A regional power utility is going out to tender for machines that wash its solar parks, where there is no mains water and one person works from a van. I want us to bid with a folding quadcopter that carries its own water. Reckon on 150 a year. It lifts 50 kg of water in a 55 L tank and sprays at 130 bar over a strip at least 500 mm wide. The spray has to swing through at least 75°, from roughly level to nearly straight down, within 10 seconds. It should follow a row by itself and see what's ahead.

Ready to fly, it must stand on a 3.5 m square pad. Folded, it goes into a space 1.9 m long, 1.25 m wide and 1.1 m high. One person folds it without tools, and nothing may need more than 70 N of hand force. The tender asks for IP56, a full-tank landing at 1 m/s, and pumps and blades that the depot can change with hand tools. Aim for 55 kg without the battery and 19 kW working power. It has to take our 18-cell pack: 68.4 V, 13.2 kg, lowered in from above, with an upright rib on each side, 15.5 mm wide and 17 mm deep, with a 5.5 mm cross hole for a lock.

Tenders like this go on price, so building one can't cost us more than about €11,000. We're a metal and plastics workshop. We have no carbon lay-up, and our tank moulds can't hold metal inserts. Tell me early if any of this doesn't add up.

**Design reasoning**

**What the water asks of the aircraft**

1. **Take-off weight.** I estimate 60.9 kg for the machine. With 13.2 kg of battery and 50 kg of water it takes off at 124.1 kg, or 1,217 N, so each rotor carries 304 N in a hover.

2. **Four rotors of 1.4 m.** At 304 N a rotor, discs of 1.4 m need about 10.9 kW of ideal hover power. Discs of 1.0 m would need 1.4 times that, 15 kW, before any losses. Large rotors still fit the pad: 3,100 × 3,070 mm with blades spread.

3. **Direct-drive motors.** At 2,650 rpm I expect 530 N and 29 N m a rotor, which gives 4 × 530 / 1,217 = 1.74 times the weight. A full hover needs 29 × 304 / 530 = 16.6 N m. The motor gives 21 N m continuously and 42 N m at peak, so no reducer is needed. Two 6003 bearings carry each shaft.

**Getting 3.1 m into a van**

4. **Leaning fold pins.** With upright pins, the front and rear arms on one side would fold to the same height. One would have to lie outside the other, and a pod is 160 mm wide. That takes the folded arms from 0.93 to 1.25 m, with no slack left. I lean the pins 18°, so the front arms fold down through 126° and the rear arms up through 131°. A moulded fork on the side beam holds each one.

5. **Arm tube.** Bought carbon tube, 50 × 46 mm, gives a light arm without lay-up. At the socket's mouth the moment is 530 × 0.614 = 325 N m. Over 3,480 mm³ that is 94 MPa.

6. **Latch.** Thrust tries to open the rear folds with 530 × 0.718 × sin 18° = 118 N m. A bail pulling 3.4 kN, 79 mm from the pin, holds with 269 N m. Its lever locks past centre and a sprung catch secures it. PTFE-lined bearings keep the hand force at an estimated 55 N.

**A frame the shop can make**

7. **Extruded beams and milled corners.** The cost aim and the lack of lay-up rule out a moulded carbon body. Two side beams and two cross beams share one 32 × 46 mm extrusion in 6061-T6. Each corner block has a tongue in both beams, drawn up by screws. The 0.8 mm left above it is filled with epoxy, so the tongue bears along its length. The decks are 2.28 mm aluminium sheet.

8. **Stiff nose.** The rotors turn at 25 to 44 Hz, and a bare front deck would be a flexible cantilever. Two ribs, 38 mm deep at the root, carry it. I estimate about 100 Hz. But two blades a rotor also shake it at up to 2 × 44 = 88 Hz, so it must be measured, and the ribs deepened if it falls short.

**Water low and central**

9. **Tank between the beams.** The HDPE tank hangs by its shoulder on four load cells, which also report the water left. Its mould can't hold inserts, so it forms twelve blind bosses that take self-tapping inserts. No screw hole passes the wall.

10. **Two pumps on the skids.** One large pump would have to share the middle with the tank's sump and filter, or hang on one side. Two equal units balance, the left one being the right one turned end for end. Each delivers 9.5 L/min. At 130 bar that is 2.06 kW, or 6.6 N m at 3,000 rpm before losses, against 8 N m from the motor. So the pump must be at least 82% efficient, which its maker has to confirm.

**Aiming the spray**

11. **Tilt the whole frame.** Swivelling each nozzle would need four moving seals at 130 bar. I hinge a light frame on the front legs, and the hoses loop past its pivots.

12. **One linear actuator.** Its 500 N act on a lever of 98 mm raised and 25 mm lowered, giving 49 and 12.6 N m. I estimate that the frame's weight asks 18 and 5 N m. The screw holds itself without power. The actuator's lower end runs on a slider, so the frame can lift if it touches the ground. Fully lowered, bare nozzles would touch 168 mm ahead of the pivots and 722 mm below them. That is a ratio of 0.23, and they would stick in soil, whose friction I take as 0.5. So a 10 mm HDPE runner on each rail touches first, at 452 / 815 = 0.55. HDPE is also kind to glass and lets the radar see through it.

**Power and wet wiring**

13. **Bus bars and sealed bays.** Copper bars of 6.35 × 30 mm carry 280 A at 19 kW, which is about 2 A/mm² beside the 8 mm stud, their narrowest place. The pack's ribs run in 16 mm slots, each with a 5 mm locking plunger. Every lead enters a bay through its own membrane, and sponge gaskets squeezed by a third seal the covers.

14. **Leads and hoses.** The speed controllers' leads run inside the arms, with a loose coil and a conduit at each fold. Suction hose is 16 × 11 mm, bent to 54 mm radius or more so that it doesn't collapse.

15. **Sensing.** Two radars, a satellite position receiver with two aerials and a tilting camera are bought. The camera's gimbal gives 0.1 N m for a 40 g head.

**How it is made at 150 a year**

- Beams, motor mounts, clamp caps and spray bars: sawn from extrusions, then drilled in jigs.
- Corners, hinges, latch levers and propeller hubs: milled. The highly loaded hinge and hub pieces are 7075-T6.
- Decks, ribs and pump plates: laser-cut sheet and plate.
- Canopy, rear cover and nose tray: vacuum-formed ASA with 3° draft, on cheap tools.
- Arm forks and pump hoods: injection-moulded with 0.6° draft.
- Tank: rotationally moulded. Filler cap and arm wells: sintered PA12.
- Skids: bent tube. Motor guards: moulded foam. Spray frame's runners: routed HDPE plate.
- Bought: motors, controllers, blades, pumps, actuator, sensors, carbon tube, hoses and fasteners.

**Assembly and service**

1. Screw beams and corners together, then inject the epoxy.
2. Fit leg sockets, hinge stubs, decks, skids and cross tubes.
3. Fit forks, battery guides, load cells and the complete tank.
4. Clamp on the pumps, then hang the spray frame and pin its actuator.
5. Pin on the finished arms and set the latches.
6. Push each lead through its membrane, then crimp and plug it.
7. Close the covers, then fit propellers and hoses.

A blade comes off with its strap and two bolts. A pump comes off with four clamp screws, its hoses and its plug.

**Check against the brief**

- 50 kg of water: met by calculation, with thrust of 1.74 times the weight. 55 L tank: to be measured, since by my estimate it holds about 55 L only when filled to the brim.
- 130 bar: to be tested. Pumps and 0.9 mm nozzles are matched on paper.
- Strip of 500 mm: 586 mm between the outer nozzles, but not yet shown to be free of gaps. The middle two are 226 mm apart, so from 300 mm their fans must open by at least 42°, and the order text gives no angle yet.
- 75° in 10 s: met by calculation, 85° in 100 / 12 = 8.3 s. The drag of the hoses under pressure is to be tested.
- Row following and obstacle sensing: to be tested.
- 3.5 m pad: met, 3.10 × 3.07 m.
- Folded space: met, about 1.76 × 1.11 × 0.94 m, the width taken over the hoses.
- Folding by one person: no tools needed. The 70 N limit is to be tested at latches, forks and the pack, whose weight alone takes 65 N a hand. The folded machine weighs 597 N, so one person needs a lift to load it, which isn't in the model: does the van have one?
- IP56: to be tested. The order texts must first ask for it: the rotor motors' says only IPX6, and those for the pump motors, actuator, camera and radars give no rating.
- Landing at 1 m/s: to be tested. At an estimated 6.8 g each load cell sees 13.4 × 6.8 = 91 kg, against its rated 100 kg. The skids take 124.1 × 6.8 × 9.81 = 8.3 kN; their bending and an uneven touchdown are still to be worked out.
- Pump and blade changes with hand tools: met, with 3 and 5 mm hex keys.
- 55 kg without battery: missed by about 5.9 kg. Lighter motors and pumps would strain the €11,000: can you bid at 60.9 kg?
- 19 kW: missed for about the first half minute. A full hover takes some 15.5 kW and the pumps 5 kW. It falls below 19 kW as the tank drains. Nozzles of 0.75 mm on slower pumps would need 5 × (0.75 / 0.9)² = 3.5 kW, about 19 kW in all with nothing in hand, so the draw would have to be measured, and a tank would take 1.4 times as long to spray: do you want the smaller nozzles?
- Battery pack: met, 16 × 18 mm slots for 15.5 × 17 mm ribs, and 5 mm plungers for the 5.5 mm holes.
- €11,000: not costed, so every piece must be priced before you bid. Extruded beams, sheet decks and formed covers serve it.

**Trade-offs and open risks**

- With four rotors, one failed motor brings the aircraft down. I limit it to 5 m above the ground and 3 m/s. Rotors that are only switched off run on: at an estimated 0.07 kg m² each, they still push as much as in 0.07 × 278 / 29 = 0.67 s at full thrust. So within 0.15 s of a failure the flight controller has the speed controllers brake all rotors. At the motors' peak of 42 N m that leaves about 0.11 s of full thrust, 0.26 s in all, and I reckon on 0.3 s. In that time the other three could push an empty machine at 3 × 530 / 74.1 = 21 m/s², which makes 9.4 m/s in all. From there it comes down within about 18 m, its own reach of 1.9 m included. So the pad, the rows and the way between them must be closed off with 20 m of ground all round. The flight controller keeps it over them, and 20 m from the operator's remote, which reports its own satellite position. The braking and the boundary are to be tested. Can the utility close off that much ground? If not, the machine needs more rotors.
- Thrust also puts 381 × cos 18° = 362 N m across each fold, which pin, bushes and faces must carry. This needs a rig test.
- The raised spray frame will hang an estimated 1 to 2° low. In its last 15° it is too steep to skid on its nozzles, so it must be raised before landing. On every descent to land, ordered or automatic, the flight controller stops 2 m up, drives the actuator up for 10 s and only then goes on down. If the actuator fails, the runners have to make the frame skid from its lowest position too, which is to be drop-tested.
- The runners end up to 153 mm ahead of the nozzles, so row following must keep the nozzles at least 300 mm off the glass.
- The front arms must be folded first.
- A bonded corner can't be changed at the depot.

The model below still lacks the smaller nozzles, which go in if you choose them, and the operator's remote. Its order texts don't yet ask for the speed controllers' braking, the nozzles' angle or IP56. I hold back the model's release until these and the remote are in, and the braking, the boundary, the raising of the frame before landing and the runners are proven.

design.py (build123d, millimetres) builds the pieces and their assembly, and ends with product, the parts list, where each made piece names the folder of its shop programs. Its other words: bodies: what moves as one, the first standing still; joins: how the copies of a body hold; joints: a tree, each at 0 in the pose drawn; stops: copies that meet at the end of a range; loops: pins that close a linkage; springs: their two ends; cables: drawn only; order: each copy with the way it comes from, and how far; show: about six seconds of the product at work; bends: pressed aside as the other moves; carries: the load of its use; yearly: how many are made in a year; spec: the ratings, loads, sizes and flows of such a product; drives: what moves each axis; tools: tool points with their payload; balances: it walks, flies, swims or balances. Part 1 of 5:

FILE: design.py
"""Folding quadcopter that washes solar panels: 55 L tank, two triplex pumps, tilting frame with four nozzles.
X is forward, Y left, Z up. The battery is a separate item; its bay behind the tank stands empty."""
import functools
import math

from build123d import *


SIDES = (-1, 1)
LEAD = 0.5  # the usual lead-in

# ---- airframe
BEAM_W, BEAM_H, BEAM_WALL, BEAM_FLOOR, BEAM_ROOF = 32, 46, 3, 5, 6
BEAM_Y, BEAM_Z, BEAM_REAR, BEAM_FRONT = 182, 572, -200, 266
BEAM_TOP = BEAM_Z + BEAM_H
BEAM_BOLTS = (-186, -154, 222, 244)
BOLT_Z = BEAM_Z + 27
# Screws draw each corner block's tongue onto its beam's floor and outer wall; the play on the other two sides takes up the extrusion's scatter
TONGUE_PLAY, TONGUE_LEAD, FLOOR_BOLTS, CROSS_FLOOR_BOLTS, FLOOR_THREAD = 0.8, 1.5, (-190, -150), (57, 102), 15.5
TONGUE_END, BOND_L, BOND_W = {1: 196, -1: -140}, 58, 22
CROSS_X, CROSS_HALF, CROSS_TONGUE, CROSS_BOLTS = {1: 322, -1: -305}, 112, 47, (60, 100)
CORNER_TOP, CORNER_FACE, CORNER_WALL = 636, 38, 22
DECK_T = 2.28
DECK_Z = {1: BEAM_TOP, -1: CORNER_TOP}
DECK_SCREWS = {1: ((287, 174), (333, 135)), -1: ((-305, 127), (-310, 172))}
REAR_WELL = ((-262, 186), (-295, 152), 34)  # the rear arms' cables rise through it
# Two ribs, screwed to the front cross beam, carry the nose and keep its first mode at 100 Hz, far above the rotors' 25 to 44
RIB_Y, RIB_T, RIB_ROOT, RIB_END, RIB_DEPTH, RIB_SCREWS, RIB_BOLTS, RIB_WELL, RIB_NOTCH = 70, 7.94, CROSS_X[1] + BEAM_W / 2, 472, (38, 16), (360, 414, 462), (588, 605), 8, 12
RIB_WINDOWS = ((372, 598, 14), (404, 602, 11))  # x, z, diameter; the converter's lead passes the second, in a grommet
DECK_PROP = (CROSS_X[-1], 76)  # a spacer on each side carries the battery's socket on the cross beam

# ---- arms: right front, left front, right rear, left rear, as (front or rear, left or right)
CORNERS = ((1, -1), (1, 1), (-1, -1), (-1, 1))
MOTOR_X, MOTOR_Y, ARM_Z, ARM_L = 849, 834, 604, 718
ARM_YAW, ARM_FOLD, PIN_LEAN = {1: 52, -1: 48}, {1: 126, -1: 131}, 18
TUBE_D, TUBE_BORE, TUBE_START, TUBE_PAST, SEAT_D, MOUNT_BORE = 50, 46, 12, 30, 50.3, 50.1  # the seat leaves a bond line of 0.15
HINGE, STUB_L, STUB_EDGE, STUB_BOLT, STUB_FLOOR, CABLE_WAY = 58, 109, 5, 17.5, 15, 25
PIN_Y, PIN_D, KNUCKLE_R, KNUCKLE_HALF, FLANGE_T, RELIEF_D = 41, 10, 11, 16, 1, 7
PIN_R = PIN_D / 2 - 0.02
PIN_HEAD_D, PIN_HEAD_T, CLIP_D, CLIP_GROOVE, CLIP_AT, PIN_L, PIN_LEAD = 15, 3, 8, 1.1, HINGE + 0.2, 62, 0.7  # for a DIN 6799 clip 8
SOCKET_BLOCK, SOCKET_L, SOCKET_WAY, SLEEVE_D, SLEEVE_FLAT, TUBE_RIVETS, RIVET_D = 41, 104, 36, 57, 28, (56, 90), 4.9
MOUTH_LEAD, RIB_R = 2, 8
# The latch: a bail swings on the socket, a lever on the bail's end, and the lever's toe sits in a round seat on the stub, 1.25 past the line of pull
ANCHOR, BAIL_END, TOE, TOE_R, SEAT_WRAP, LATCH_HALF = (74, -37), (-28, -39), (-15, -37.5), 5, (50, -25), 14
BAIL_D, BAIL_EYE, BAIL_FLAT, BAIL_HALF, BAIL_PIN_L, BAIL_SWING = 9.525, 9.6, 3.5, 20, 52, 62
# Each bail screw is taken up half a turn past touching, and locked: the bail then pulls 3.4 kN, and 4 kN as it passes centre
BAIL_TAKE_UP, BAIL_SPRING_FREE, BAIL_SPRING_SHARE = 0.4, 6.2, 0.7
# The toe and the bail pin both run on PTFE-lined bearing metal: the lever asks 8 N m, 55 N of the hand to shut it and 45 N at the catch to open it
LINER_T, BAIL_BUSH_SEAT, BAIL_BUSH_L, BAIL_BOSS, TOE_BACK = 1, 11.906, 12.7, 8.5, 80
LEVER_UNDER, LEVER_BACK, LEVER_ROOF, LEVER_END, LEVER_WING, LEVER_LIFT = -45, -53, -47, 135, 24, 60
KEEPER_X, KEEPER_Y, CATCH_AT, CATCH_HALF, CATCH_SLOT_X, CATCH_LIFT = 111, (-35.5, -31.5), (109, -41.5), 5, 96, 16
CATCH_SPRING_X, CATCH_SPRING_L, CATCH_SPRING_FREE, CATCH_SPRING_D, CATCH_WIRE, CATCH_POCKET = 122, 10.5, 13, 6, 0.7, 7
CATCH_PIN_D, STOP_PIN_D, DOWEL_PRESS = 4, 6, 0.03
FORK_X, FORK_T, FORK_LEAN, FORK_MOUTH, FORK_FOOT, FORK_WALL, MOULD_DRAFT = {1: 130, -1: -130}, 26, 12, 31, 3.5, 3, 0.6
DETENT_D, DETENT_OUT, DETENT_GAP, FORK_PLAY = 14, 13, 46, 0.3  # rubber cords that the folded tube snaps past
GUIDE_X, GUIDE_L, GUIDE_H, GUIDE_REACH, GUIDE_BOLT = -170, 50, 34.5, 54, 14  # the battery hangs between two guides
# Each of the pack's two upright ribs (15.5 x 17, with a cross hole of 5.5) runs down a slot, where a plunger locks it
GUIDE_SLOT, GUIDE_FLOOR, GUIDE_DROP, PLUNGER_AT, PLUNGER_D, PLUNGER_PITCH, PLUNGER_TRAVEL = 16, 36, 36, (42.5, 12), 10, 1, 5

# ---- propulsion units, from the motor's axis at the height of the tube
MOUNT_X, MOUNT_TOP, MOUNT_HALF, MOUNT_T, MOUNT_RING = (-150, 36), 33, 48, 5, 57
MOUNT_PINCH, PINCH_Z, EAR_W, EAR_Z, SLIT_W = (-135, -95, -40, 5), -32, 9, -38, 2
MOTOR_BOLTS, ESC_BOLTS, BOLT_HALF, LEAD_X = (-25, 25), (-142, -92), 36, -117
KEY_X, KEY_HOLE = -78, 4.1  # a screw's tip in the tube sets the mount upright, and keeps it on
GUARD_BOLTS, GUARD_BOLT_Z, GUARD_SEAT, GUARD_WELL, GUARD_BUSH = (-132, -8), 17, 54, 12, 6
GUARD_ROWS = ((-42, 28, 35, 31, -152), (-19, 22, 44, 37, -155), (-8, 0, 74, 55, -160), (22, 0, 80, 59, -162), (40, 0, 76, 56, -161))  # z, centre, radius, flank, end
GUARD_SEAM, GUARD_DIMPLES = -98, ((77, -50, 9, -1), (77, 50, 9, -1), (64, 0, -28, -1), (76, -25, 34, 1), (76, 25, 34, 1))  # radius, angle, floor, and the way that each opens
BELL_D, BELL_Z, BELL_TOP, STATOR_D, STATOR_Z, STATOR_H, SLOTS, POLES = 150, 42, 92, 138, 48, 25, 36, 42
SHAFT_D, BEARING_D, BEARING_W, BEARING_Z = 17, 35, 10, (37, 68)  # 6003
HUB_H, HUB_FLOOR, HUB_BOLT, BLADE_Y, ROOT_D, ROOT_T, PAD_T, STRAP_T = 20, 12, 13, 43, 34, 12, 1, 6
BLADE_BUSH, BUSH_L, BUSH_SUNK, PAD_D, PAD_WASHER = 13, 20, 2, 22, 0.8  # the bolt goes home on a bush, which is seated in hub and strap
# A disc spring in a well of the hub presses each root between its pads with 740 N (600 to 820 over the stack's scatter): 0.9 N m or more against the blade's 0.3
DISC_D, DISC_BORE, DISC_T, DISC_FREE, DISC_FITTED, DISC_WELL = 28, 14.2, 0.8, 1.8, 1.2, 28.5
# For carrying, a strap goes round each pair of folded blades and their arm (a girth of 490); in flight the four are wound round the rear cross beam
TIE_W, TIE_T, TIE_L, TIE_PITCH = 25, 1.5, 620, 25.5
HUB_PILOT, PILOT_PLAY = 14, 0.02
BLADE_ROWS = ((9, 12, -12, 0, 0, 11), (35, 22, -26, 2, -7, 10), (70, 32, -45, 6, -22, 8), (110, 33, -47, 8, -25, 7), (180, 32, -45, 9, -20, 6),
              (270, 29, -40, 9, -12, 5), (400, 25, -33, 6, -6, 4), (540, 21, -25, 0, -7, 3), (625, 15, -22, -9, -13, 2.5), (658, 4, -20, -16, -18, 2))  # span, leading and trailing y, their z, thickness
SPIN = (1, -1, -1, 1)  # 1: anticlockwise from above
ROTOR_SET = (0, 0, 0, -18)
BLADE_SWING = {1: 120, -1: 141}  # how far a blade turns from spread, forward to the hub and backward to its mate
BLADE_SET = ((-1, -1), (-1, -1), (-1, -1), (90, 90))  # 0 folded, 90 spread
AERIAL_X, WHIP_X, AERIAL_Y, WHIP_SET = -68, 24, 5, (90, 0)  # the whips swivel on their studs

# ---- landing gear
LEG_D, LEG_WALL, LEG_BEND, SLEEVE_OD = 28.575, 1.7, 57, 34
LEG_X, LEG_TOP, LEG_KINK, FOOT_Y, FOOT_OUT, FOOT_IN, HUMP_X, HUMP_Z = 232, 566, 510, 303, 425, 215, 130, 135
FOOT_Z, FOOT_SLEEVE = SLEEVE_OD / 2, (248, 338)
LEG_BOLT_Z, LEG_FLANGE, COLLAR_D, COLLAR_Z = 552, 24, 37, 540
RUNG_D, RUNG_WALL, RUNG_Z, RUNG_GAP, RUNG_BOLT = 22.225, 2, {1: 287, -1: 330}, 19, 33
# The cross bolts carry the actuator's torque from its bracket through the tube into the tees, so their holes are close, and the tube stops short of each seat's floor
TEE_HOLE, BRACKET_HOLE, RUNG_END_PLAY = 4.1, 5.1, 0.5
CLAMP_L, CLAMP_EAR, CLAMP_GAP, RUNG_SEAT, LEG_SEAT = 27, 8, 1, 22.5, 29

# ---- tank and covers, in the airframe's coordinates
TANK_R = 8
TANK_WALL, SHELF_Z, NECK_X, NECK_D, MOUTH_D, NECK_TOP, SUMP_X, SUMP_Z = 3.5, 653, 100, 190, 166, 864, 130, 228
TANK_LOW = ((SUMP_Z, 60, 200, 50, 18), (256, -52, 242, 136, 28), (280, -66, 256, 150, 30), (428, -66, 256, 150, 30), (452, -66, 242, 150, 30), (700, -66, 242, 150, 30))  # z, rear, front, half width, corner
TANK_HIGH = ((SHELF_Z, -78, 272, 191, 42), (778, -78, 272, 189, 42), (796, -60, 254, 171, 38))
TANK_HUMP = ((760, -68, 262, 88, 24), (790, -68, 262, 88, 24), (816, -42, 236, 62, 22))
TANK_PANELS = ((10, 165, 686, 745, 190), (-15, 38, 300, 378, 150), (-15, 38, 410, 560, 150), (72, 122, 300, 560, 150), (150, 192, 318, 425, 150))  # x, x, z, z, on the side at y
TANK_NUTS, TANK_NUT_Y, RAIL_T, OUTLET_HOLE = (25, 72, 119, 166), 170, 4.76, 25
POCKET_D, POCKET_L, INSERT_D, INSERT_L = 7, 12, 8, 10  # threaded inserts sit in blind, moulded bosses, so that no screw's hole passes the wall; each pulls out at 2 kN
# The outlet's gasket lies on a seat that is routed across the mould's parting, and is squeezed by a fifth: 160 N on each insert
GASKET_D, GASKET_T, GASKET_GAP, GASKET_SEAT, SEAT_SUNK = 40, 3, 1.9, 46, 0.5
BREATHER_D, BREATHER_AT = 10, (202, 108, TANK_HIGH[-1][0])
OUTLET_BOLT, OUTLET_FLANGE, BOWL_THREAD, BOWL_Z = 25, 7, 50, (-80, -36)
CELL_X, CELL_FOOT, CELL_BASE, CELL_POST = (-15, 208), 24, 6.5, 199
CAP_D, CAP_Z, CAP_TOP, CAP_SEAT = 216, 838, 872, 866.6
# Neck and cap together scatter by 1.05 a side: the largest neck still enters, and the smallest engages by 2.75 with 2.25 of side play
NECK_PITCH, NECK_RIDGE, NECK_PLAY, RIDGE_BASE, RIDGE_TIP, NECK_THREAD_Z, SEAL_T = 10, 5, 1.2, 6.4, 2, 847.5, 4
NECK_BEAD = (821, 836, 3)  # z, z, and how far it stands out
SKIN, DRAFT, EDGE_R, NOTCH_OVER, TRIM_GAP = 2.2, 3, 5, 4, 0.3
SPONGE_T, SPONGE_W, SEAL_GAP = 3, 5, 2  # the covers' rims squeeze a sponge gasket by a third
NOSE_X, NOSE_HALF, NOSE_H, NOSE_SEAL, NOSE_GAP = -308, 46, 30, 4.5, 3  # the battery socket's nose carries the lugs through the rear cover
NOSE_PLAN = ((277, 198, 8), (460, 198, 50), (492, 90, 160))  # x, y, radius
SHOULDER_Z, ROOF_Z, ROOF_FALL, BROW_R = 688, 709, 0.235, 7
BROW = ((283, 178, 12, 0.75, -0.4), (450, 178, 42, -0.6, -0.4), (475.5, 82.5, 142, -0.7, 0))  # the roof's edge: x, y, radius, and its inside's shift in walls
CROWN_ROWS = ((287, 737, 0.1, 80, 706, 120), (320, 733.5, 0.2, 80, 698, 122), (356, 723, 0.4, 77, 690, 114), (400, 703, 0.5, 70, 680, 98), (436, 682, 0.65, 63, 670, 83), (462, 664, 0.7, 60, 655, 76))  # x, top, its fall, its edge, the wings' height, the flank's foot
TRAY_PLAN = ((345, 118, 10), (409, 195, 10), (460, 195, 45), (491, 90, 160))
CHIN_TOP, CHIN_LEAN, CHIN_HALF = 608, 8, (66, 96)  # the sloping recess in the tray's front
TAIL_PLAN = ((-272, 183, EDGE_R), (-400, 183, EDGE_R), (-468, 100, EDGE_R))
TAIL_FACETS = (((-272, 0, 714), (-272, 78, 714), (-398, 0, 693)), ((-272, 78, 714), (-272, 181, 679), (-398, 78, 693)),
               ((-398, 78, 693), (-400, 182, 658), (-467, 99, 655)), ((-428, 0, 688), (-428, 50, 688), (-467, 0, 655)))  # three corners of each roof plane
STUB_AT, STUB_D, STUB_TOP, TRAY_Z, TRAY_WAY, BAY = (383, 165), 42, 719, 553, 16, (-302, 66, 6)
CLEAT_L, CLEAT_W, CLEAT_H, CLEAT_HOLE, DRIVER_HOLE = 21, 18, 14, 15, 8  # blocks glued into the covers
TRAY_POSTS, POST_D = ((398, 135), (462, 95)), 9.525
CAMERA_AT, RADAR_BOLTS = (462, 0, 503), ((366, 25), (366, 65))

# ---- electrics
BUS_T, BUS_W, BUS_Y, BUS_X, BUS_LIFT = 6.35, 30, 28, (-309, -454), 14
BUS_SIDES = SIDES * 4  # the side that each tap feeds: rear arms, front arms, pumps, converter and avionics supply
BUS_LEADS = (6.5, 6.5, 6.5, 6.5, 4, 4, 2.5, 2.5)  # over the insulation of 10, 4 and 1 mm2
BUS_FEED, BUS_TAPS, BUS_FIX, FEED_D, FEED_L, FEED_T, PALM_T = -321, range(-354, -439, -12), (-341, -448), 8, 25, 5, 1.5
FUSE_Y, FUSE_L, FUSE_BOLT, REAR_WAY, REAR_WAY_D = 80, 36, 10, (-368, 102), 30
CABLE_CLAMP_X = (-100, 110)  # cable clamps on the side beams
PUMP_SLEEVE_D = 9  # a braided sleeve over each pump's two leads of 4 mm2
PLUG_BOLTS = ((-260, 40), (-280, 40))
BOARD_AT, BOARD_L, BOARD_W, BOARD_T, BOARD_CORNER, BOARD_HOLES, BOARD_LIFT = (340, 0), 84, 150, 1.6, 3, (38.5, RIB_Y), 8
BOARD_NOTCH, POST_STUD = (5, 64), 8  # the leads rise behind the board: depth and half width
SOCKETS = {  # the middle of each socket on the board
    "obstacle radar": (-22, 0), "terrain radar": (2, -44), "actuator": (2, -26), "lamp": (2, -8), "radio": (2, -64), "RTK": (2, 64), "flight controller": (32, -34), "camera": (32, 22), "supply": (32, 48),
    "throttles": (32, -3), "battery": (-22, 66),
    **{f"{what} {side}": (-22, side * y) for side in (-1, 1) for what, y in (("front arm", 11), ("rear arm", 22), ("pump", 33), ("rear cell", 44), ("front cell", 55))}}
SOCKET_H, DECK_WAY_X, DECK_WAY_PITCH, NOSE_WAYS, DECK_WAY_D = 7, 294, 27, (402, 88), 20
ENTRIES = {DECK_WAY_D: (5, 5.8, 5.6), REAR_WAY_D: (7, 9.8, 7.1)}  # cable entry plates by their hole: pockets on the circle, its radius, their bore
CONVERTER_X, CONVERTER_BOLT, MODULE_AT, SUPPLY_AT, AERIAL_PORTS = 420, 52, (333, 110), (436, 84), (-22, -12, -6, 0, 22)

# ---- pump units; the left one is the right one turned end for end
PUMP_Y, PUMP_Z, PUMP_BOLT, DRIVE_BOLT = -238, 245, 44, 18
SPIGOT_D, SPIGOT_L = 32, 11  # the motor's spigot passes the plate and centres the pump
PUMP_THROW = 5  # half the plungers' stroke
SHELF_T, PUMP_FLOOR, SADDLE_X = 6.35, 155, 75
PLATE_X, PLATE_T, PLATE_TOP, PLATE_SCREWS = -24, 7.94, 322, (-314, -274, -238, -202)
HOOD_X, HOOD_HALF, HOOD_Z, HOOD_WALL, HOOD_FOOT, HOOD_BOLTS = -112, 58, (163, 318), 2.2, 3, (50, (171, 310))
DRIVER_BOLTS, DRIVER_Y, DRIVER_TOP = (-96, -50), (-329, -297), 313
VALVE_AT, OUTLET_Z, INLET_Z, NIPPLE_L, KNOB_Z, OIL_AT = (112, -322), 282, 240, 40, 304, (62, PUMP_Y, PUMP_Z + 51)
HOSE_THREAD, STEM_THREAD, HEAD_FACE, HEAD_BOLTS = 14, 12, -318, ((43, 69), (232, 262))
SUCTION_D, SUCTION_BORE, SUCTION_BEND, TEE_DROP = 16, 11, 54, 22  # a wall of 2.5 stays open down to a radius of 34
UNION_L, COLLAR_T = 50, 3
SUCTION = {-1: ((250, -190, 182, 130), (146, -478, 136, SUCTION_BEND)), 1: ((230, 230, 175, 150), (165, 380, 168, 250), (-30, 540, 170, 70))}  # each hose's corners: x, y, z, radius

# ---- spray frame, from its pivots: x along the rails
PIVOT_CLAMP_Z, PIVOT_AHEAD, PIVOT_BELOW, FRAME_RISE, FRAME_TILT = 103, 38, 21, 7.5, 85
PROFILE, RAIL_Y, MEMBERS = 20, 280, (100, 468, 681)
LUG_T, LUG_ROOT, LUG_BACK, LUG_DROP, LUG_PILOT, PIVOT_D, BUSH_SEAT = 12, 19, 16, 29, 2.8, 8, 10
STOP_X = 22  # lowered, each rail lies on a pin this far from its pivot
# A runner on each rail touches the ground before the nozzles do: with the frame lowered, 452 ahead of the pivots and 815 below them, so that it skids on soil
RUNNER = ((490, -10, 6), (612, -10, 20), (900, 268, 14), (878, 291, 14), (570, 14, 40), (490, 14, 6))  # x, z, radius
RUNNER_T, RUNNER_SCREWS, RUNNER_WASHER = 10, (510, 590), 1
GUSSET, GUSSET_T, GUSSET_HOLE = 28, 4.5, 17
GUSSETS = ((0, 1), (1, -1), (1, 1), (2, -1))  # member, and its side
BAR_W, BAR_H, BAR_Y, BAR_BORE = 24, 22, (1, 313), 8.5
NOZZLE_PITCH, NOZZLE_Y, FEED_Y, SPARE_PORTS, BANDS = 180, 113, 157, (22, 50, 78, 150, 186, 222, 258), (48, 222)
PORT_D, PORT_PITCH, PORT_STUD, PORT_SEAL = 13.16, 1.337, 12, 2.03  # G 1/4
HOSE_D, HOSE_Z, HOSE_TIES = 13, 16.6, (230, 370)
# The actuator's eyes stand so that its lever is 98 with the frame raised and still 25 with it lowered
RAM_Y, RAM_TOP, SLIDER_PIN, RAM_STROKE, REBOUND = 112, (388, 303), (93, 37), 100, 140
ROD_D, ROD_SEAT, REST_T, REST_W, REST_BOLT, SLIDER_L = 7.938, 8, 12.7, 19.05, 15, 44
LAMP_FEET, LAMP_Z, SONAR_FEET = 70, 350, 45

X, Y, Z = Vector(1, 0, 0), Vector(0, 1, 0), Vector(0, 0, 1)
FOOTED = (Align.CENTER, Align.CENTER, Align.MIN)
CUT = Mode.SUBTRACT
PITCH = {3: 0.5, 4: 0.7, 5: 0.8, 6: 1, 8: 1.25, 10: 1.5, STEM_THREAD: 1.5, HOSE_THREAD: 1.5, PORT_D: PORT_PITCH}
PILOT_D, SPOT_FACE = 2.8, 10.5  # for 3.5 tapping screws, and under M5 heads
EYE_D, BUSH_PRESS = 6.1, 0.04  # reamed, for pins and bolts of 6; a wrapped bush is this much over its H7 seat
CLEAR = {3: 3.4, 4: 4.5, 5: 5.5, 6: 6.6, 8: 9}
HEX_KEY = {3: 2.5, 4: 3, 5: 4, 6: 5, 8: 6, 10: 8}


def sin(a):
    return math.sin(math.radians(a))


def cos(a):
    return math.cos(math.radians(a))


def tan(a):
    return math.tan(math.radians(a))


# ---------------------------------------------------------------- where things stand
def arm_way(end, side):
    return Vector(end * cos(ARM_YAW[end]), side * sin(ARM_YAW[end]), 0)


def pod_plane(end, side):
    """On the motor's axis, x outward along the arm."""
    return Plane((end * MOTOR_X, side * MOTOR_Y, ARM_Z), arm_way(end, side), Z)


def hinge_plane(end, side):
    """On the fold's face: x outward, y toward the pin, z along it. The pin leans, so that the front arms fold down and the rear arms up."""
    out = arm_way(end, side)
    fold = Vector(-end * sin(ARM_YAW[end]), side * cos(ARM_YAW[end]), 0) * cos(PIN_LEAN) - Z * end * sin(PIN_LEAN)
    return Plane(pod_plane(end, side).origin - out * ARM_L, out, out.cross(fold))


def face_plane(end, side):
    """Level, on the corner block's face."""
    return Plane(hinge_plane(end, side).origin - arm_way(end, side) * STUB_L, arm_way(end, side), Z)


def spot(plane, x, y=0, z=0):
    return plane.from_local_coords((x, y, z))


def folded_tube(end):
    """Where the right arm's tube passes its fork when folded, and which way it runs."""
    plane, a = hinge_plane(end, -1), ARM_FOLD[end]
    start, way = spot(plane, PIN_Y * sin(a), PIN_Y * (1 - cos(a))), plane.x_dir * cos(a) + plane.y_dir * sin(a)
    return start + way * ((FORK_X[end] - start.X) / way.X), way


def skid_y(z):
    return FOOT_Y - (FOOT_Y - BEAM_Y) * (z - FOOT_Z) / (LEG_KINK - FOOT_Z)


def leg_point(end, side, z):
    return Vector(end * (FOOT_OUT - (FOOT_OUT - LEG_X) * (z - FOOT_Z) / (LEG_KINK - FOOT_Z)), side * skid_y(z), z)


def leg_plane(end, side, z):
    """On a leg: z up along it, y toward the other skid."""
    up = (leg_point(end, side, LEG_KINK) - leg_point(end, side, FOOT_Z)).normalized()
    return Plane(leg_point(end, side, z), (Y * -side).cross(up), up)


def skid_corners():
    """The right skid's centre line, from the rear socket to the front one."""
    half = [(LEG_X, -BEAM_Y, LEG_TOP), (LEG_X, -BEAM_Y, LEG_KINK), (FOOT_OUT, -FOOT_Y, FOOT_Z), (FOOT_IN, -FOOT_Y, FOOT_Z), (HUMP_X, -skid_y(HUMP_Z), HUMP_Z)]
    return [Vector(-x, y, z) for x, y, z in half] + [Vector(p) for p in half[::-1]]


HINGES, PODS = [hinge_plane(*c) for c in CORNERS], [pod_plane(*c) for c in CORNERS]
PIVOT_CLAMP = leg_plane(1, -1, PIVOT_CLAMP_Z)
PIVOT = spot(PIVOT_CLAMP, PIVOT_AHEAD, 0, -PIVOT_BELOW)
FRAME = Plane((PIVOT.X, 0, PIVOT.Z), (cos(FRAME_RISE), 0, sin(FRAME_RISE)), (-sin(FRAME_RISE), 0, cos(FRAME_RISE)))
LUG_Y = RAIL_Y + PROFILE / 2 + FLANGE_T + 0.1
BAR_Z = (PROFILE + BAR_H) / 2
RUNG_AT = {end: Vector(leg_point(end, 1, z).X, 0, z) for end, z in RUNG_Z.items()}
RAM_EYE, RAM_TIP = Vector(RAM_TOP[0], RAM_Y, RAM_TOP[1]), spot(FRAME, SLIDER_PIN[0], RAM_Y, SLIDER_PIN[1])
RAM_L = (RAM_TIP - RAM_EYE).length
RAM = Plane(RAM_EYE, (RAM_TIP - RAM_EYE).cross(Y), RAM_TIP - RAM_EYE)
ROD_X = (MEMBERS[0] + PROFILE / 2, MEMBERS[1] - PROFILE / 2)
SLIDER_X = ROD_X[0] + REST_T + FLANGE_T
RIM_Z = {end: z + DECK_T for end, z in DECK_Z.items()}
BUS_Z = RIM_Z[-1] + BUS_LIFT
BUS_TOP = BUS_Z + BUS_T
LOWERED = FRAME.location * Rot(0, FRAME_TILT, 0)
BAIL_WAY = (Vector(ANCHOR) - Vector(BAIL_END)).normalized()
BAIL_SPRING_L = BAIL_SPRING_FREE - BAIL_SPRING_SHARE * BAIL_TAKE_UP
PUMP_DECK = PUMP_FLOOR + SHELF_T
HUB_TOP = BELL_TOP + HUB_H
STRAP_Z = HUB_TOP - DISC_FITTED + BUSH_L - 2 * BUSH_SUNK
BLADE_Z = STRAP_Z - PAD_T - ROOT_T / 2


# ---------------------------------------------------------------- features
def outline(points):
    """A polygon whose corners (x, y, radius) are rounded."""
    with BuildSketch(mode=Mode.PRIVATE) as sketch:
        Polygon(*[p[:2] for p in points], align=None)
        for radius in {p[2] for p in points if len(p) > 2}:
            corners = [Vector(*p[:2]) for p in points if tuple(p[2:]) == (radius,)]
            fillet([v for v in sketch.vertices() if any((Vector(v) - c).length < 1e-4 for c in corners)], radius)
    face = sketch.sketch.face()
    return face if face.normal_at().Z > 0 else -face


def both_sides(half):
    """The whole outline of which this is the left half."""
    return [*half, *[(p[0], -p[1], *p[2:]) for p in half[::-1]]]


def inset(points, amounts):
    """The outline with each corner moved inward by its amount."""
    corners = [Vector(*p[:2]) for p in points]
    turn = math.copysign(1, sum(a.cross(b).Z for a, b in zip(corners, corners[1:] + corners[:1])))
    moved = []
    for k, p in enumerate(points):
        a, b = (corners[k] - corners[k - 1]).normalized(), (corners[(k + 1) % len(points)] - corners[k]).normalized()
        by = amounts[k] if isinstance(amounts, list) else amounts
        at = corners[k] + Z.cross(a + b) * (turn * by / (1 + a.dot(b)))
        moved.append((at.X, at.Y, *[max(r - by * math.copysign(1, turn * a.cross(b).Z), 1) for r in p[2:]]))
    return moved


def prism(points, start, stop, plane=Plane.XY, mode=Mode.ADD):
    extrude(plane.offset(start) * outline(points), stop - start, dir=plane.z_dir, mode=mode)


def drafted_prism(points, start, stop, plane=Plane.XY, mode=Mode.ADD):
    """Narrows from start to stop, so that it leaves its mould."""
    loft([plane.offset(start) * outline(points), plane.offset(stop) * outline(inset(points, abs(stop - start) * tan(MOULD_DRAFT)))], ruled=True, mode=mode)


def block(x, y, z, radius=0, plane=Plane.XY, mode=Mode.ADD):
    corner = (radius,) if radius else ()
    prism([(x[0], y[0], *corner), (x[1], y[0], *corner), (x[1], y[1], *corner), (x[0], y[1], *corner)], *z, plane, mode)


def pegs(points, along, d, length, mode=Mode.ADD):
    with Locations(*[Plane(p, z_dir=along).location for p in points]):
        Cylinder(d / 2, length, align=FOOTED, mode=mode)


def holes(points, along, d, depth):
    pegs(points, along, d, depth, CUT)


def tapped(points, along, d, depth):
    """A blind thread, drilled three pitches deeper."""
    holes(points, along, d, depth)
    holes(points, along, round(d - PITCH[d], 1), depth + 3 * PITCH[d])


def lead_ins(points, along, d, size=LEAD):
    """A chamfer at the mouth of each hole."""
    with Locations(*[Plane(p, z_dir=along).location for p in points]):
        Cone(d / 2 + size, d / 2, size, align=FOOTED, mode=CUT)


def through_seat(point, along, d, length):
    """A close hole, with a lead-in at both ends."""
    holes([point], along, d, length)
    lead_ins([point], along, d)
    lead_ins([Vector(point) + along * length], -along, d)


def polar(centre, radius, angle):
    return centre[0] + radius * cos(angle), centre[1] + radius * sin(angle)


def turned(profile, plane=Plane.XY, mode=Mode.ADD):
    """Revolves (radius, z) about the plane's normal."""
    revolve(Plane(plane.origin, plane.x_dir, -plane.y_dir) * outline(profile), Axis(plane.origin, plane.z_dir), mode=mode)


def hexagon(flats, start, stop, plane=Plane.XY, mode=Mode.ADD):
    prism([(flats / 2 / cos(30) * cos(a), flats / 2 / cos(30) * sin(a)) for a in range(0, 360, 60)], start, stop, plane, mode)


def creases(shape, least):
    """The edges at which faces meet at more than this angle."""
    normals = {}
    for face in shape.faces():
        for edge in face.edges():
            normals.setdefault(edge, []).append(face.normal_at(edge @ 0.5))
    return ShapeList(edge for edge, found in normals.items() if found[0].get_angle(found[-1]) > least)


def square(a, b):
    return [(i * a, j * b) for i in SIDES for j in SIDES]


def pair(half):
    return (-half, half)


def ring(inner, outer, length):
    with BuildPart() as part:
        Cylinder(outer / 2, length, align=FOOTED)
        Cylinder(inner / 2, length, align=FOOTED, mode=CUT)
    return part.part


def left_hand(right):
    with BuildPart() as part:
        add(mirror(right, Plane.XZ, mode=Mode.PRIVATE))
    return part.part


SIDE_VIEW = Plane((0, 0, 0), X, -Y)  # sketch x, z; its normal points to the right side


# ---------------------------------------------------------------- airframe
def beam_section(start, stop, plane):
    across, up = pair(BEAM_W / 2 - BEAM_WALL), (BEAM_FLOOR, BEAM_H - BEAM_ROOF)
    block(pair(BEAM_W / 2), (0, BEAM_H), (start, stop), 1.5, plane)
    block(across, up, (start, stop), 0, plane, CUT)
    holes([spot(plane, math.copysign(abs(y) - 0.5, y), z + dz, start) for y in across for z, dz in zip(up, (0.5, -0.5))], plane.z_dir, 2.4, stop - start)  # the tongues' corners run clear


def fork_screws(end):
    return [FORK_X[end] + dx for dx in pair(7)]


def leg_screws(end):
    return [end * LEG_X + dx for dx in pair(LEG_FLANGE)]


def make_side_beam():
    with BuildPart() as beam:
        beam_section(BEAM_REAR, BEAM_FRONT, Plane.YZ)
        holes([(x, -BEAM_W / 2, BOLT_Z - BEAM_Z) for x in BEAM_BOLTS], Y, CLEAR[6], BEAM_W)
        holes([(x, 0, 0) for x in (*FLOOR_BOLTS, *leg_screws(1))], Z, CLEAR[6], BEAM_FLOOR)
        holes([(x, 0, BEAM_H) for x in (*fork_screws(1), *fork_screws(-1))], -Z, CLEAR[4], BEAM_H)
        holes([(x, 0, BEAM_H) for x in (*[GUIDE_X + dx for dx in pair(GUIDE_BOLT)], *[c + dx for c in CELL_X for dx in pair(CELL_FOOT)])], -Z, 4, BEAM_ROOF)
    return beam.part


def make_cross_beam():
    with BuildPart() as beam:
        beam_section(-CROSS_HALF, CROSS_HALF, Plane.YZ)
        holes([(s * x, -BEAM_W / 2, BOLT_Z - BEAM_Z) for x in CROSS_BOLTS for s in SIDES], Y, CLEAR[6], BEAM_W)
        holes([(s * x, 0, 0) for x in CROSS_FLOOR_BOLTS for s in SIDES], Z, CLEAR[6], BEAM_FLOOR)
        holes([(x, 0, BEAM_H) for x in pair(DECK_PROP[1])], -Z, 4, BEAM_ROOF)
        for side, d in zip(SIDES, (CLEAR[4], RIB_WELL)):  # the heads of the ribs' screws pass the rear wall and bear on the tongues
            holes([(x, side * BEAM_W / 2, z - BEAM_Z) for x in pair(RIB_Y) for z in RIB_BOLTS], Y * -side, d, BEAM_WALL)
    return beam.part


def tongue(x, y, way):
    """Fills a beam's end, and has a lead-in all round its tip."""
    with BuildPart() as part:
        block(x, y, (BEAM_Z + BEAM_FLOOR, BEAM_TOP - BEAM_ROOF - TONGUE_PLAY))
        chamfer(part.faces().sort_by(Axis((0, 0, 0), way))[-1].edges(), TONGUE_LEAD)
    return part.part


def make_tongue_bond():
    """From a beam's mouth, on the tongue's top."""
    with BuildPart() as bond:
        block((0, BOND_L), pair(BOND_W / 2), (0, TONGUE_PLAY))
    return bond.part


@functools.cache
def corner_block(end):
    """Right side, in the airframe's coordinates: a tongue into each beam, and a face for the hinge."""
    face, half, x = face_plane(end, -1), BEAM_W / 2 - BEAM_WALL, CROSS_X[end]
    beam_end = BEAM_FRONT if end > 0 else BEAM_REAR
    at = lambda s, t: tuple(spot(face, s, end * t))[:2]
    outer, inner, root = -BEAM_Y - half, -BEAM_Y + half - TONGUE_PLAY, beam_end + end * 12
    far, near = x + end * half, x - end * (half - TONGUE_PLAY)
    shoulder = [(root, outer, 10)] + [(*at(-CORNER_WALL, -CORNER_FACE), 10)] * (end < 0)
    plan = [(beam_end, outer), *shoulder, (*at(0, -CORNER_FACE), 2), (*at(0, CORNER_FACE), 2), (far, -CROSS_HALF - 10, 10), (far, -CROSS_HALF),
            (near, -CROSS_HALF), (near, -CROSS_HALF - 10, 10), (root if end > 0 else -250, inner, 10), (beam_end, inner)]
    tongues = [tongue((TONGUE_END[end], beam_end), (outer, inner), X * -end), tongue((near, far), (-CROSS_HALF, -CROSS_TONGUE), Y)]
    with BuildPart() as corner:
        prism(plan, BEAM_Z, CORNER_TOP)
        if end > 0:
            prism(both_sides([(-200, 200), (50, 200), (50, CORNER_FACE), (-CORNER_WALL, CORNER_FACE, 2)]), BEAM_TOP - ARM_Z, 50, face, CUT)
        else:
            (xa, ya), (xb, yb), width = REAR_WELL
            with BuildSketch(Plane.XY.offset(CORNER_TOP)):
                SlotCenterPoint(((xa + xb) / 2, -(ya + yb) / 2), (xa, -ya), width)
            extrude(amount=-44, mode=CUT)
        add(tongues)
        holes([face.origin], -face.x_dir, CABLE_WAY, 80 if end > 0 else 45)
        tapped([spot(hinge_plane(end, -1), -STUB_L, *p) for p in square(STUB_BOLT, STUB_BOLT)], -face.x_dir, 6, 17)
        holes([(b, outer, BOLT_Z) for b in BEAM_BOLTS if b * end > 0], Y, 6, 2 * half)
        holes([(far, -b, BOLT_Z) for b in CROSS_BOLTS], X * -end, 6, 2 * half)
        if end > 0:
            holes([(far, -RIB_Y, z) for z in RIB_BOLTS], -X, CLEAR[4], 2 * half)
        tapped([(b, -BEAM_Y, BEAM_Z) for b in (*leg_screws(end), *FLOOR_BOLTS) if b * end > 0], Z, 6, FLOOR_THREAD)
        tapped([(x, -b, BEAM_Z) for b in CROSS_FLOOR_BOLTS], Z, 6, FLOOR_THREAD)
        tapped([(a, -b, DECK_Z[end]) for a, b in DECK_SCREWS[end]], -Z, 4, 10)
    return corner.part


def make_corner_front_right():
    return corner_block(1)


def make_corner_front_left():
    return left_hand(corner_block(1))


def make_corner_rear_right():
    return corner_block(-1)


def make_corner_rear_left():
    return left_hand(corner_block(-1))


def cleat_planes(end):
    """Where the cover's wall meets the deck at each cleat, x pointing inward."""
    z = RIM_Z[end]
    if end > 0:
        return [Plane((x + way * SKIN, s * y, z), X * way, Z) for x, y, way in ((NOSE_PLAN[0][0], 95, 1), (NOSE_PLAN[-1][0], 45, -1)) for s in SIDES]
    return [*[Plane((-365, s * (TAIL_PLAN[0][1] - SKIN), z), Y * -s, Z) for s in SIDES], *[Plane((TAIL_PLAN[-1][0] + SKIN, s * 53, z), X, Z) for s in SIDES]]


def mirrored(points):
    return [(p[0], s * p[1], *p[2:]) for p in points for s in SIDES]


def hinge_room(start, stop, more=0, sides=SIDES, mode=CUT):
    for side in sides:
        block((-CORNER_WALL - 4 - more, 120), pair(CORNER_FACE + 3 + more), (start - ARM_Z, stop - ARM_Z), 5 + more, face_plane(1, side), mode)


def board_posts():
    return [(BOARD_AT[0] + x, y) for x, y in square(*BOARD_HOLES)]


def deck_ways():
    return [*[(DECK_WAY_X, k * DECK_WAY_PITCH) for k in range(-2, 3)], *mirrored([NOSE_WAYS])]


def rib_screws():
    return [(x, RIB_Y) for x in RIB_SCREWS]


def make_front_deck():
    with BuildPart() as deck:
        prism(both_sides(NOSE_PLAN), DECK_Z[1], RIM_Z[1])
        hinge_room(DECK_Z[1], RIM_Z[1])
        on = lambda points: [(p[0], p[1], DECK_Z[1]) for p in points]
        holes(on([*mirrored([*DECK_SCREWS[1], *TRAY_POSTS, *rib_screws(), (CONVERTER_X, CONVERTER_BOLT)]), *[tuple(spot(p, CLEAT_HOLE)) for p in cleat_planes(1)]]), Z, CLEAR[4], DECK_T)
        holes(on(board_posts()), Z, CLEAR[3], DECK_T)
        holes(on(deck_ways()), Z, DECK_WAY_D, DECK_T)  # cable holes
    return deck.part


def make_nose_rib():
    top, (root, tip) = DECK_Z[1], RIB_DEPTH
    with BuildPart() as rib:
        prism([(RIB_ROOT, top), (RIB_ROOT, top - root), (RIB_END, top - tip, 5), (RIB_END, top)], *pair(RIB_T / 2), SIDE_VIEW)
        for x, z, d in RIB_WINDOWS:
            holes([(x, -RIB_T / 2, z)], Y, d, RIB_T)
        tapped([(x, 0, top) for x in RIB_SCREWS], -Z, 4, 9)
        tapped([(BOARD_AT[0] + BOARD_HOLES[0], 0, top)], -Z, 3, 7)
        tapped([(RIB_ROOT, 0, z) for z in RIB_BOLTS], X, 4, 13)
    return rib.part


def entry_pockets(hole):
    """The larger plate has one more in its middle."""
    count, radius, _ = ENTRIES[hole]
    return [polar((0, 0), radius, 180 + 360 / count * k) for k in range(count)] + [(0, 0)] * (hole == REAR_WAY_D)


def grommet(hole):
    """A cable entry plate. Each lead is pushed through a membrane of its own before its plug is crimped on; spare membranes stay shut."""
    r, top = hole / 2, DECK_T + 3
    with BuildPart() as part:
        turned([(0, -1.5), (r + 0.4, -1.5), (r + 1, 0), (r, 0), (r, DECK_T), (r + 2, DECK_T), (r + 2, DECK_T + 1.5), (r, top), (0, top)])
        holes([(*p, top - 0.6) for p in entry_pockets(hole)], -Z, ENTRIES[hole][2], top + 1)
    return part.part


def make_rib_grommet():
    r, half = RIB_WINDOWS[1][2] / 2, RIB_T / 2
    with BuildPart() as part:
        turned([(radius, z) for radius, z in both_sides([(3.75, half + 1.5), (r + 1, half + 1.5), (r + 1.5, half), (r, half)])], SIDE_VIEW)
    return part.part


def deck_gasket(rim):
    with BuildPart() as gasket:
        extrude(rim - offset(rim, -SPONGE_W, mode=Mode.PRIVATE), SPONGE_T, dir=Z)
    return gasket.part


def make_canopy_gasket():
    return deck_gasket(Pos(0, 0, -RIM_Z[1]) * Face(make_front_deck().faces().sort_by(Axis.Z)[-1].outer_wire()))


def make_rear_gasket():
    return deck_gasket(outline(both_sides([BAY, (TAIL_PLAN[0][0], BAY[1], EDGE_R), *TAIL_PLAN])))


def rear_ways():
    return mirrored([REAR_WELL[1], REAR_WAY])


def fuse_places():
    """The taps of the pumps, the converter and the avionics supply have a fuse in their plus lead."""
    return [(x, side * FUSE_Y) for x, side in zip(BUS_TAPS[4:], BUS_SIDES[4:])]


def fuse_screws():
    return [(x, y + dy) for x, y in fuse_places() for dy in pair(FUSE_BOLT)]


def make_rear_deck():
    with BuildPart() as deck:
        prism(both_sides([(-250, 58, 5), (TAIL_PLAN[0][0], 58, 5), *TAIL_PLAN]), DECK_Z[-1], RIM_Z[-1])
        on = lambda points: [(p[0], p[1], DECK_Z[-1]) for p in points]
        holes(on([*mirrored([*DECK_SCREWS[-1], DECK_PROP, *PLUG_BOLTS, *[(x, BUS_Y) for x in BUS_FIX]]), *fuse_screws(), *[tuple(spot(p, CLEAT_HOLE)) for p in cleat_planes(-1)]]), Z, CLEAR[4], DECK_T)
        holes(on(rear_ways()), Z, REAR_WAY_D, DECK_T)  # cable holes
    return deck.part


def guide_extrusion():
    """From the beam's top; it reaches in to +y, and the battery's shoulder rests on it."""
    half, top, reach, leg = BEAM_W / 2, GUIDE_H, GUIDE_REACH, GUIDE_FLOOR - 5
    with BuildPart() as guide:
        prism([(-half, 0), (half, 0), (leg, 6, 2), (leg, -GUIDE_DROP, 2), (reach, -GUIDE_DROP, 2), (reach, top - 6, 2), (reach - 6, top, 2), (-half, top, 2)], *pair(GUIDE_L / 2), Plane.YZ)
        for room in ([(3 - half, 3), (-5, 3), (-5, top - 3), (3 - half, top - 3)], [(5, 3), (half - 1, 3), (leg, 9.5), (leg, top - 3), (5, top - 3)]):
            prism([(*p, 1.5) for p in room], *pair(GUIDE_L / 2), Plane.YZ, CUT)
    return guide.part


def guide_slot():
    """Its x and z; the mouth is flared."""
    return [(x, z) for z, x in both_sides([(-GUIDE_DROP, GUIDE_SLOT / 2), (GUIDE_H - 10, GUIDE_SLOT / 2), (GUIDE_H, GUIDE_SLOT / 2 + 4)])]


def make_battery_guide():
    with BuildPart() as guide:
        add(guide_extrusion())
        prism(guide_slot(), -GUIDE_REACH, -GUIDE_FLOOR, SIDE_VIEW, CUT)
        holes([(-GUIDE_L / 2, *PLUNGER_AT)], X, PLUNGER_D, GUIDE_L)
        holes([(x, 0, 0) for x in pair(GUIDE_BOLT)], Z, CLEAR[4], GUIDE_H)
    return guide.part


def make_plunger_body():
    with BuildPart() as body:  # its hexagon stands on z = 0
        pegs([(0, 0, 0)], -Z, PLUNGER_D, (GUIDE_L - GUIDE_SLOT) / 2)
        hexagon(12, 0, 5)
        holes([(0, 0, 5)], -Z, 5.06, GUIDE_L)
    return body.part


def make_plunger_pin():
    tip = (GUIDE_SLOT - GUIDE_L) / 2 - PLUNGER_TRAVEL
    with BuildPart() as pin:
        turned([(0, tip), (2, tip), (2.5, tip + LEAD), (2.5, 5), (6.5, 5), (6.5, 12, 4), (10.5, 18, 2), (10.5, 26, 4), (0, 26)])
    return pin.part


def fork_jaw(end, out, up):
    """y and z of a place in the fork's mouth, from the folded tube's axis."""
    centre, lean = folded_tube(end)[0], -end * FORK_LEAN
    return centre.Y + BEAM_Y - out * cos(lean) + up * sin(lean), centre.Z - BEAM_TOP + out * sin(lean) + up * cos(lean)


def detents(end):
    return [(-FORK_T / 2, *fork_jaw(end, DETENT_OUT, up)) for up in pair((DETENT_GAP + DETENT_D) / 2)]

@functools.cache
def fork_moulding(end):
    """Holds a folded arm: a rim round a web, and a lip over and under the beam. Its origin is on the beam's top, x along the beam; it reaches out to -y."""
    way = folded_tube(end)[1]
    slant = abs((way.Y * cos(FORK_LEAN) + way.Z * end * sin(FORK_LEAN)) / way.X)
    wall, back = -BEAM_W / 2, TUBE_D / 2 * math.hypot(1, slant) + (slant - tan(MOULD_DRAFT)) * FORK_T / 2
    jaw = lambda out, up, *radius: (*fork_jaw(end, out, up), *radius)
    rim, under = FORK_MOUTH + 11, -BEAM_H - FORK_PLAY
    jaws = lambda gap, *r: [jaw(24, rim, *r), jaw(24, gap, *r), jaw(-back, gap, 20), jaw(-back, -gap, 20), jaw(24, -gap, *r), jaw(24, -rim, *r)]
    if end > 0:
        above, below = [(wall - 1, FORK_FOOT, 4), jaw(0, rim, 30)], [jaw(-back - 12, -rim, 25), (wall - 1, under - FORK_FOOT, 3)]
    else:
        above = [(wall - 1, FORK_FOOT, 3), (wall - 12, 38, 4), jaw(-back - 11, 0, 6), jaw(-back - 11, rim, 12)]
        below = [jaw(-back - 12, -rim, 25), (wall - 50, -12, 40), (wall - 1, under - FORK_FOOT, 3)]
    web = inset([above[0][:2], *above[1:], *jaws(FORK_MOUTH + 2, 2), *below], FORK_WALL)
    cords = [Plane((0, y, z), z_dir=X).location for _, y, z in detents(end)]
    with BuildPart() as pocket:
        drafted_prism(web, FORK_T / 2, FORK_WALL / 2, Plane.YZ)
        with Locations(*cords):
            Cone(DETENT_D / 2 + FORK_WALL + 0.15, DETENT_D / 2 + FORK_WALL, FORK_T / 2, align=FOOTED, mode=CUT)
    with BuildPart() as part:
        drafted_prism([(9, 0), (9, FORK_FOOT), *above, *jaws(FORK_MOUTH, 3), *below, (9, under - FORK_FOOT), (9, under), (wall, under), (wall, 0)], 0, FORK_T / 2, Plane.YZ)
        add(pocket.part, mode=CUT)
        with Locations(*cords):
            Cone(DETENT_D / 2 + 0.02, DETENT_D / 2 + 0.15, FORK_T / 2, align=FOOTED, mode=CUT)
        mirror(about=Plane.YZ)
    return part.part


def fork(end):
    with BuildPart() as part:
        add(fork_moulding(end))
        holes([(x - FORK_X[end], 0, FORK_FOOT) for x in fork_screws(end)], -Z, CLEAR[4], BEAM_H + FORK_PLAY + 2 * FORK_FOOT)
    return part.part


def make_front_arm_fork():
    return fork(1)


def make_rear_arm_fork():
    return fork(-1)


def make_fork_detent():
    with BuildPart() as cord:
        Cylinder(DETENT_D / 2, FORK_T, align=FOOTED)
    return cord.part


# ---------------------------------------------------------------- folding arms, from the fold's face
def knuckle_relief():
    holes([(0, PIN_Y - KNUCKLE_R - RELIEF_D / 2, -HINGE / 2)], Z, RELIEF_D, HINGE)  # room for the cutter


def seat_corner(first, second, r=TOE_R):
    """Where two faces meet that touch the toe, or its liner's back, in these directions; it is rounded to them."""
    return (*polar(TOE, r / cos((first - second) / 2), (first + second) / 2), r)


def seat_face(wrap, y, r=TOE_R):
    """Where the face that touches the toe, or its liner's back, in this direction passes y."""
    x0, y0 = polar(TOE, r, wrap)
    return x0 - (y - y0) * tan(wrap), y


def make_seat_liner():
    """Bonded into the stub's seat, where the toe presses it home."""
    (upper, lower), back = SEAT_WRAP, TOE_R + LINER_T
    end = lambda wrap, r, leg: polar(polar(TOE, r, wrap), leg, wrap + 90)
    with BuildPart() as liner:
        prism([end(upper, TOE_R, 7), seat_corner(upper, lower), end(lower, TOE_R, -1), end(lower, back, -1), seat_corner(upper, lower, back), end(upper, back, 7)], -LATCH_HALF, LATCH_HALF)
    return liner.part


def make_bail_bush():
    return ring(BAIL_D + 0.04, BAIL_BUSH_SEAT + BUSH_PRESS, BAIL_BUSH_L)


def make_hinge_stub():
    half, floor, lip, back = HINGE / 2, 5 - HINGE / 2, LEVER_UNDER + 2.5, TOE_R + LINER_T
    upper = lambda y: seat_face(SEAT_WRAP[0], y, back)
    with BuildPart() as stub:
        Box(STUB_L, HINGE, HINGE, align=(Align.MAX, Align.CENTER, Align.CENTER))
        chamfer(stub.edges().filter_by(Axis.X), STUB_EDGE)
        prism([(-48, -half - 1), (-36, floor, 10), (*upper(floor), 10), upper(-half - 1)], -half, half, mode=CUT)  # room for the bail as the lever lifts
        prism([(0, floor), (0, lip, 2), (*seat_face(SEAT_WRAP[1], lip, back), 1), seat_corner(*SEAT_WRAP, back), upper(-half), (upper(-half)[0], floor)], -LATCH_HALF, LATCH_HALF)  # the toe's seat
        prism([(-44, half - 1), (-44, half), (-30, half, 10), (-KNUCKLE_R * sin(35), PIN_Y + KNUCKLE_R * cos(35)), (0, PIN_Y), (0, half - 1)], -KNUCKLE_HALF, KNUCKLE_HALF)
        pegs([(0, PIN_Y, -KNUCKLE_HALF)], Z, 2 * KNUCKLE_R, 2 * KNUCKLE_HALF)
        knuckle_relief()
        through_seat((0, PIN_Y, -KNUCKLE_HALF), Z, PIN_D + 2, 2 * KNUCKLE_HALF)
        for z in ((-half, -half + 3), (half - 3, half)):
            block((-STUB_L + 10, -14), pair(18), z, 6, mode=CUT)
        holes([(0, 0, 0)], -X, CABLE_WAY, STUB_L)
        lead_ins([(0, 0, 0)], -X, CABLE_WAY, MOUTH_LEAD)
        holes([(0, *p) for p in square(STUB_BOLT, STUB_BOLT)], -X, 11, STUB_L - STUB_FLOOR)
        holes([(0, *p) for p in square(STUB_BOLT, STUB_BOLT)], -X, CLEAR[6], STUB_L)
    return stub.part


def make_arm_socket():
    half, gap, (x, _), (over, under) = HINGE / 2, KNUCKLE_HALF + FLANGE_T + 0.1, ANCHOR, KEEPER_Y
    with BuildPart() as socket:
        with BuildSketch(Plane.YZ.offset(SOCKET_BLOCK)) as sleeve:
            Circle(SLEEVE_D / 2)
            Rectangle(-over, 2 * LATCH_HALF, align=(Align.MAX, Align.CENTER))
            fillet(sleeve.vertices().filter_by(lambda v: over + 1 < v.X < 0), RIB_R)
            split(bisect_by=Plane.YZ.offset(-half - 0.5))
        extrude(amount=SOCKET_L - SOCKET_BLOCK)
        block((0, SOCKET_BLOCK), pair(half), pair(half))
        prism([(20, 1 - half), (20, -half), (32, -half, 10), (x - 4, LEVER_UNDER, 8), (x + 5, LEVER_UNDER, 8), (x + 14, over, 4), (KEEPER_X, over, 1.5), (KEEPER_X, under, 0.5), (SOCKET_L, under, 3.25),
               (SOCKET_L, 1 - half)], -LATCH_HALF, LATCH_HALF)  # the rib carries the bail, and ends in the catch's keeper
        for start, stop in ((-half, -gap), (gap, half)):
            prism([(30, half - 1), (30, half), (26, half, 8), (KNUCKLE_R * sin(47), PIN_Y + KNUCKLE_R * cos(47)), (0, PIN_Y), (0, half - 1)], start, stop)
            pegs([(0, PIN_Y, start)], Z, 2 * KNUCKLE_R, stop - start)
        knuckle_relief()
        through_seat((0, PIN_Y, -half), Z, PIN_D, HINGE)
        through_seat((*ANCHOR, -LATCH_HALF), Z, BAIL_EYE, 2 * LATCH_HALF)
        holes([(SOCKET_L, 0, 0)], -X, SEAT_D, SOCKET_L - TUBE_START)
        lead_ins([(SOCKET_L, 0, 0)], -X, SEAT_D, 2 * LEAD)
        holes([(0, 0, 0)], X, SOCKET_WAY, TUBE_START)
        lead_ins([(0, 0, 0)], X, SOCKET_WAY, MOUTH_LEAD)
        holes([(x, 0, -half) for x in TUBE_RIVETS], Z, RIVET_D, HINGE)
        for s in SIDES:
            holes([(x, 0, s * SLEEVE_FLAT) for x in TUBE_RIVETS], Z * s, SPOT_FACE, 1)
    return socket.part


def make_hinge_pin():
    """Its head stands on z = 0."""
    r, head, neck = PIN_R, PIN_HEAD_D / 2, CLIP_D / 2
    with BuildPart() as pin:
        turned([(0, PIN_HEAD_T), (head, PIN_HEAD_T), (head, 0), (r, 0), (r, -CLIP_AT), (neck, -CLIP_AT), (neck, -CLIP_AT - CLIP_GROOVE), (r, -CLIP_AT - CLIP_GROOVE),
                (r, PIN_LEAD - PIN_L), (r - PIN_LEAD, -PIN_L), (0, -PIN_L)])
    return pin.part


def make_latch_lever():
    """Shut, it lies on the socket's rib; lifted, its wings meet the bail screws' tips."""
    heel, cheek, reach, (toe_x, toe_y) = BAIL_END[0] - BAIL_BOSS, KEEPER_Y[0] - 1, 7.8, polar(TOE, TOE_R, TOE_BACK)
    wing = polar(BAIL_END, reach, 180 + math.degrees(math.asin(BAIL_WAY.Y) + math.asin(2.5 / reach)) + LEVER_LIFT)
    with BuildPart() as lever:
        prism([(wing[0], LEVER_BACK), (26, LEVER_BACK), (LEVER_END, LEVER_ROOF - 3, 2), (LEVER_END, cheek - 4, 2), (LEVER_END - 8, cheek, 4), (102, cheek, 4), (93, LEVER_UNDER, 4),
               (*seat_face(SEAT_WRAP[1], LEVER_UNDER), 3.25), seat_corner(TOE_BACK, SEAT_WRAP[1]), (heel, toe_y + (toe_x - heel) / tan(TOE_BACK), BAIL_BOSS), (heel, -44, 5)], -LATCH_HALF, LATCH_HALF)
        block((wing[0], 26), (wing[1], LEVER_BACK), pair(LEVER_WING))
        block((CATCH_SLOT_X, LEVER_END + 5), pair(CATCH_HALF + 0.2), (-cheek - 1, -LEVER_ROOF), 3.25, SIDE_VIEW, CUT)
        holes([(CATCH_SPRING_X, LEVER_ROOF, 0)], -Y, CATCH_POCKET, 1)
        through_seat((*BAIL_END, -LATCH_HALF), Z, BAIL_BUSH_SEAT, 2 * LATCH_HALF)
        through_seat((*CATCH_AT, -LATCH_HALF), Z, CATCH_PIN_D - DOWEL_PRESS, 2 * LATCH_HALF)
    return lever.part


def make_latch_catch():
    """Snaps under the socket's keeper as the lever shuts; its tab is squeezed up to the lever's roof to let go."""
    (x, y), barb, throat = CATCH_AT, KEEPER_Y[1] + 0.3, KEEPER_X + 2.2
    ridge = x + (y - LEVER_ROOF) * tan(CATCH_LIFT / 2)
    with BuildPart() as catch:
        prism([(x - 8, LEVER_ROOF, 1), (ridge, LEVER_ROOF, 5), (140, LEVER_ROOF + (140 - ridge) * tan(CATCH_LIFT), 12), (162, -46, 1.5), (164, -42, 1.5), (142, -32, 20), (119, barb + 4.7, 3), (x + 4, barb + 4.7, 1),
               (x, barb + 0.7), (x, barb), (throat, barb, 1.7), (throat, y + 5, 1.7), (x - 3, y + 5, 4), (x - 8, y - 1, 2)], -CATCH_HALF, CATCH_HALF)
        holes([(CATCH_SPRING_X, LEVER_ROOF - 1, 0)], Y, CATCH_POCKET, CATCH_SPRING_L)
        through_seat((x, y, -CATCH_HALF), Z, CATCH_PIN_D + 0.1, 2 * CATCH_HALF)
    return catch.part


def make_catch_spring():
    return ring(CATCH_SPRING_D - 2 * CATCH_WIRE, CATCH_SPRING_D, CATCH_SPRING_L)


def cross_pin(hole):
    """Each end has a flat toward +x, for springs or a nut to sit on."""
    with BuildPart() as pin:
        Cylinder(BAIL_D / 2, BAIL_PIN_L)
        for s in SIDES:
            block((BAIL_FLAT, BAIL_D), pair(BAIL_D), (s * (LATCH_HALF + 0.2), s * BAIL_PIN_L), mode=CUT)
        holes([(-BAIL_D / 2, 0, z) for z in pair(BAIL_HALF)], X, hole, BAIL_D)
    return pin.part


def make_bail_pin():
    """Turns in the lever's bushes. It is tapped for the bail screws, and a thin nut locks each."""
    return cross_pin(5)


def make_anchor_pin():
    """Turns in the socket's rib; the bail screws pull on it through their springs."""
    return cross_pin(CLEAR[5])


def make_arm_tube():
    with BuildPart() as tube:
        pegs([(TUBE_START, 0, 0)], X, TUBE_D, ARM_L + TUBE_PAST - TUBE_START)
        holes([(TUBE_START, 0, 0)], X, TUBE_BORE, ARM_L + TUBE_PAST - TUBE_START)
        holes([(x, 0, -TUBE_D / 2) for x in TUBE_RIVETS], Z, RIVET_D, TUBE_D)
        for s in SIDES:  # one serves where the fold's pin leans to the left, the other to the right
            holes([(ARM_L + KEY_X, 0, 0)], (0, s * sin(PIN_LEAN), cos(PIN_LEAN)), KEY_HOLE, TUBE_D)
    return tube.part
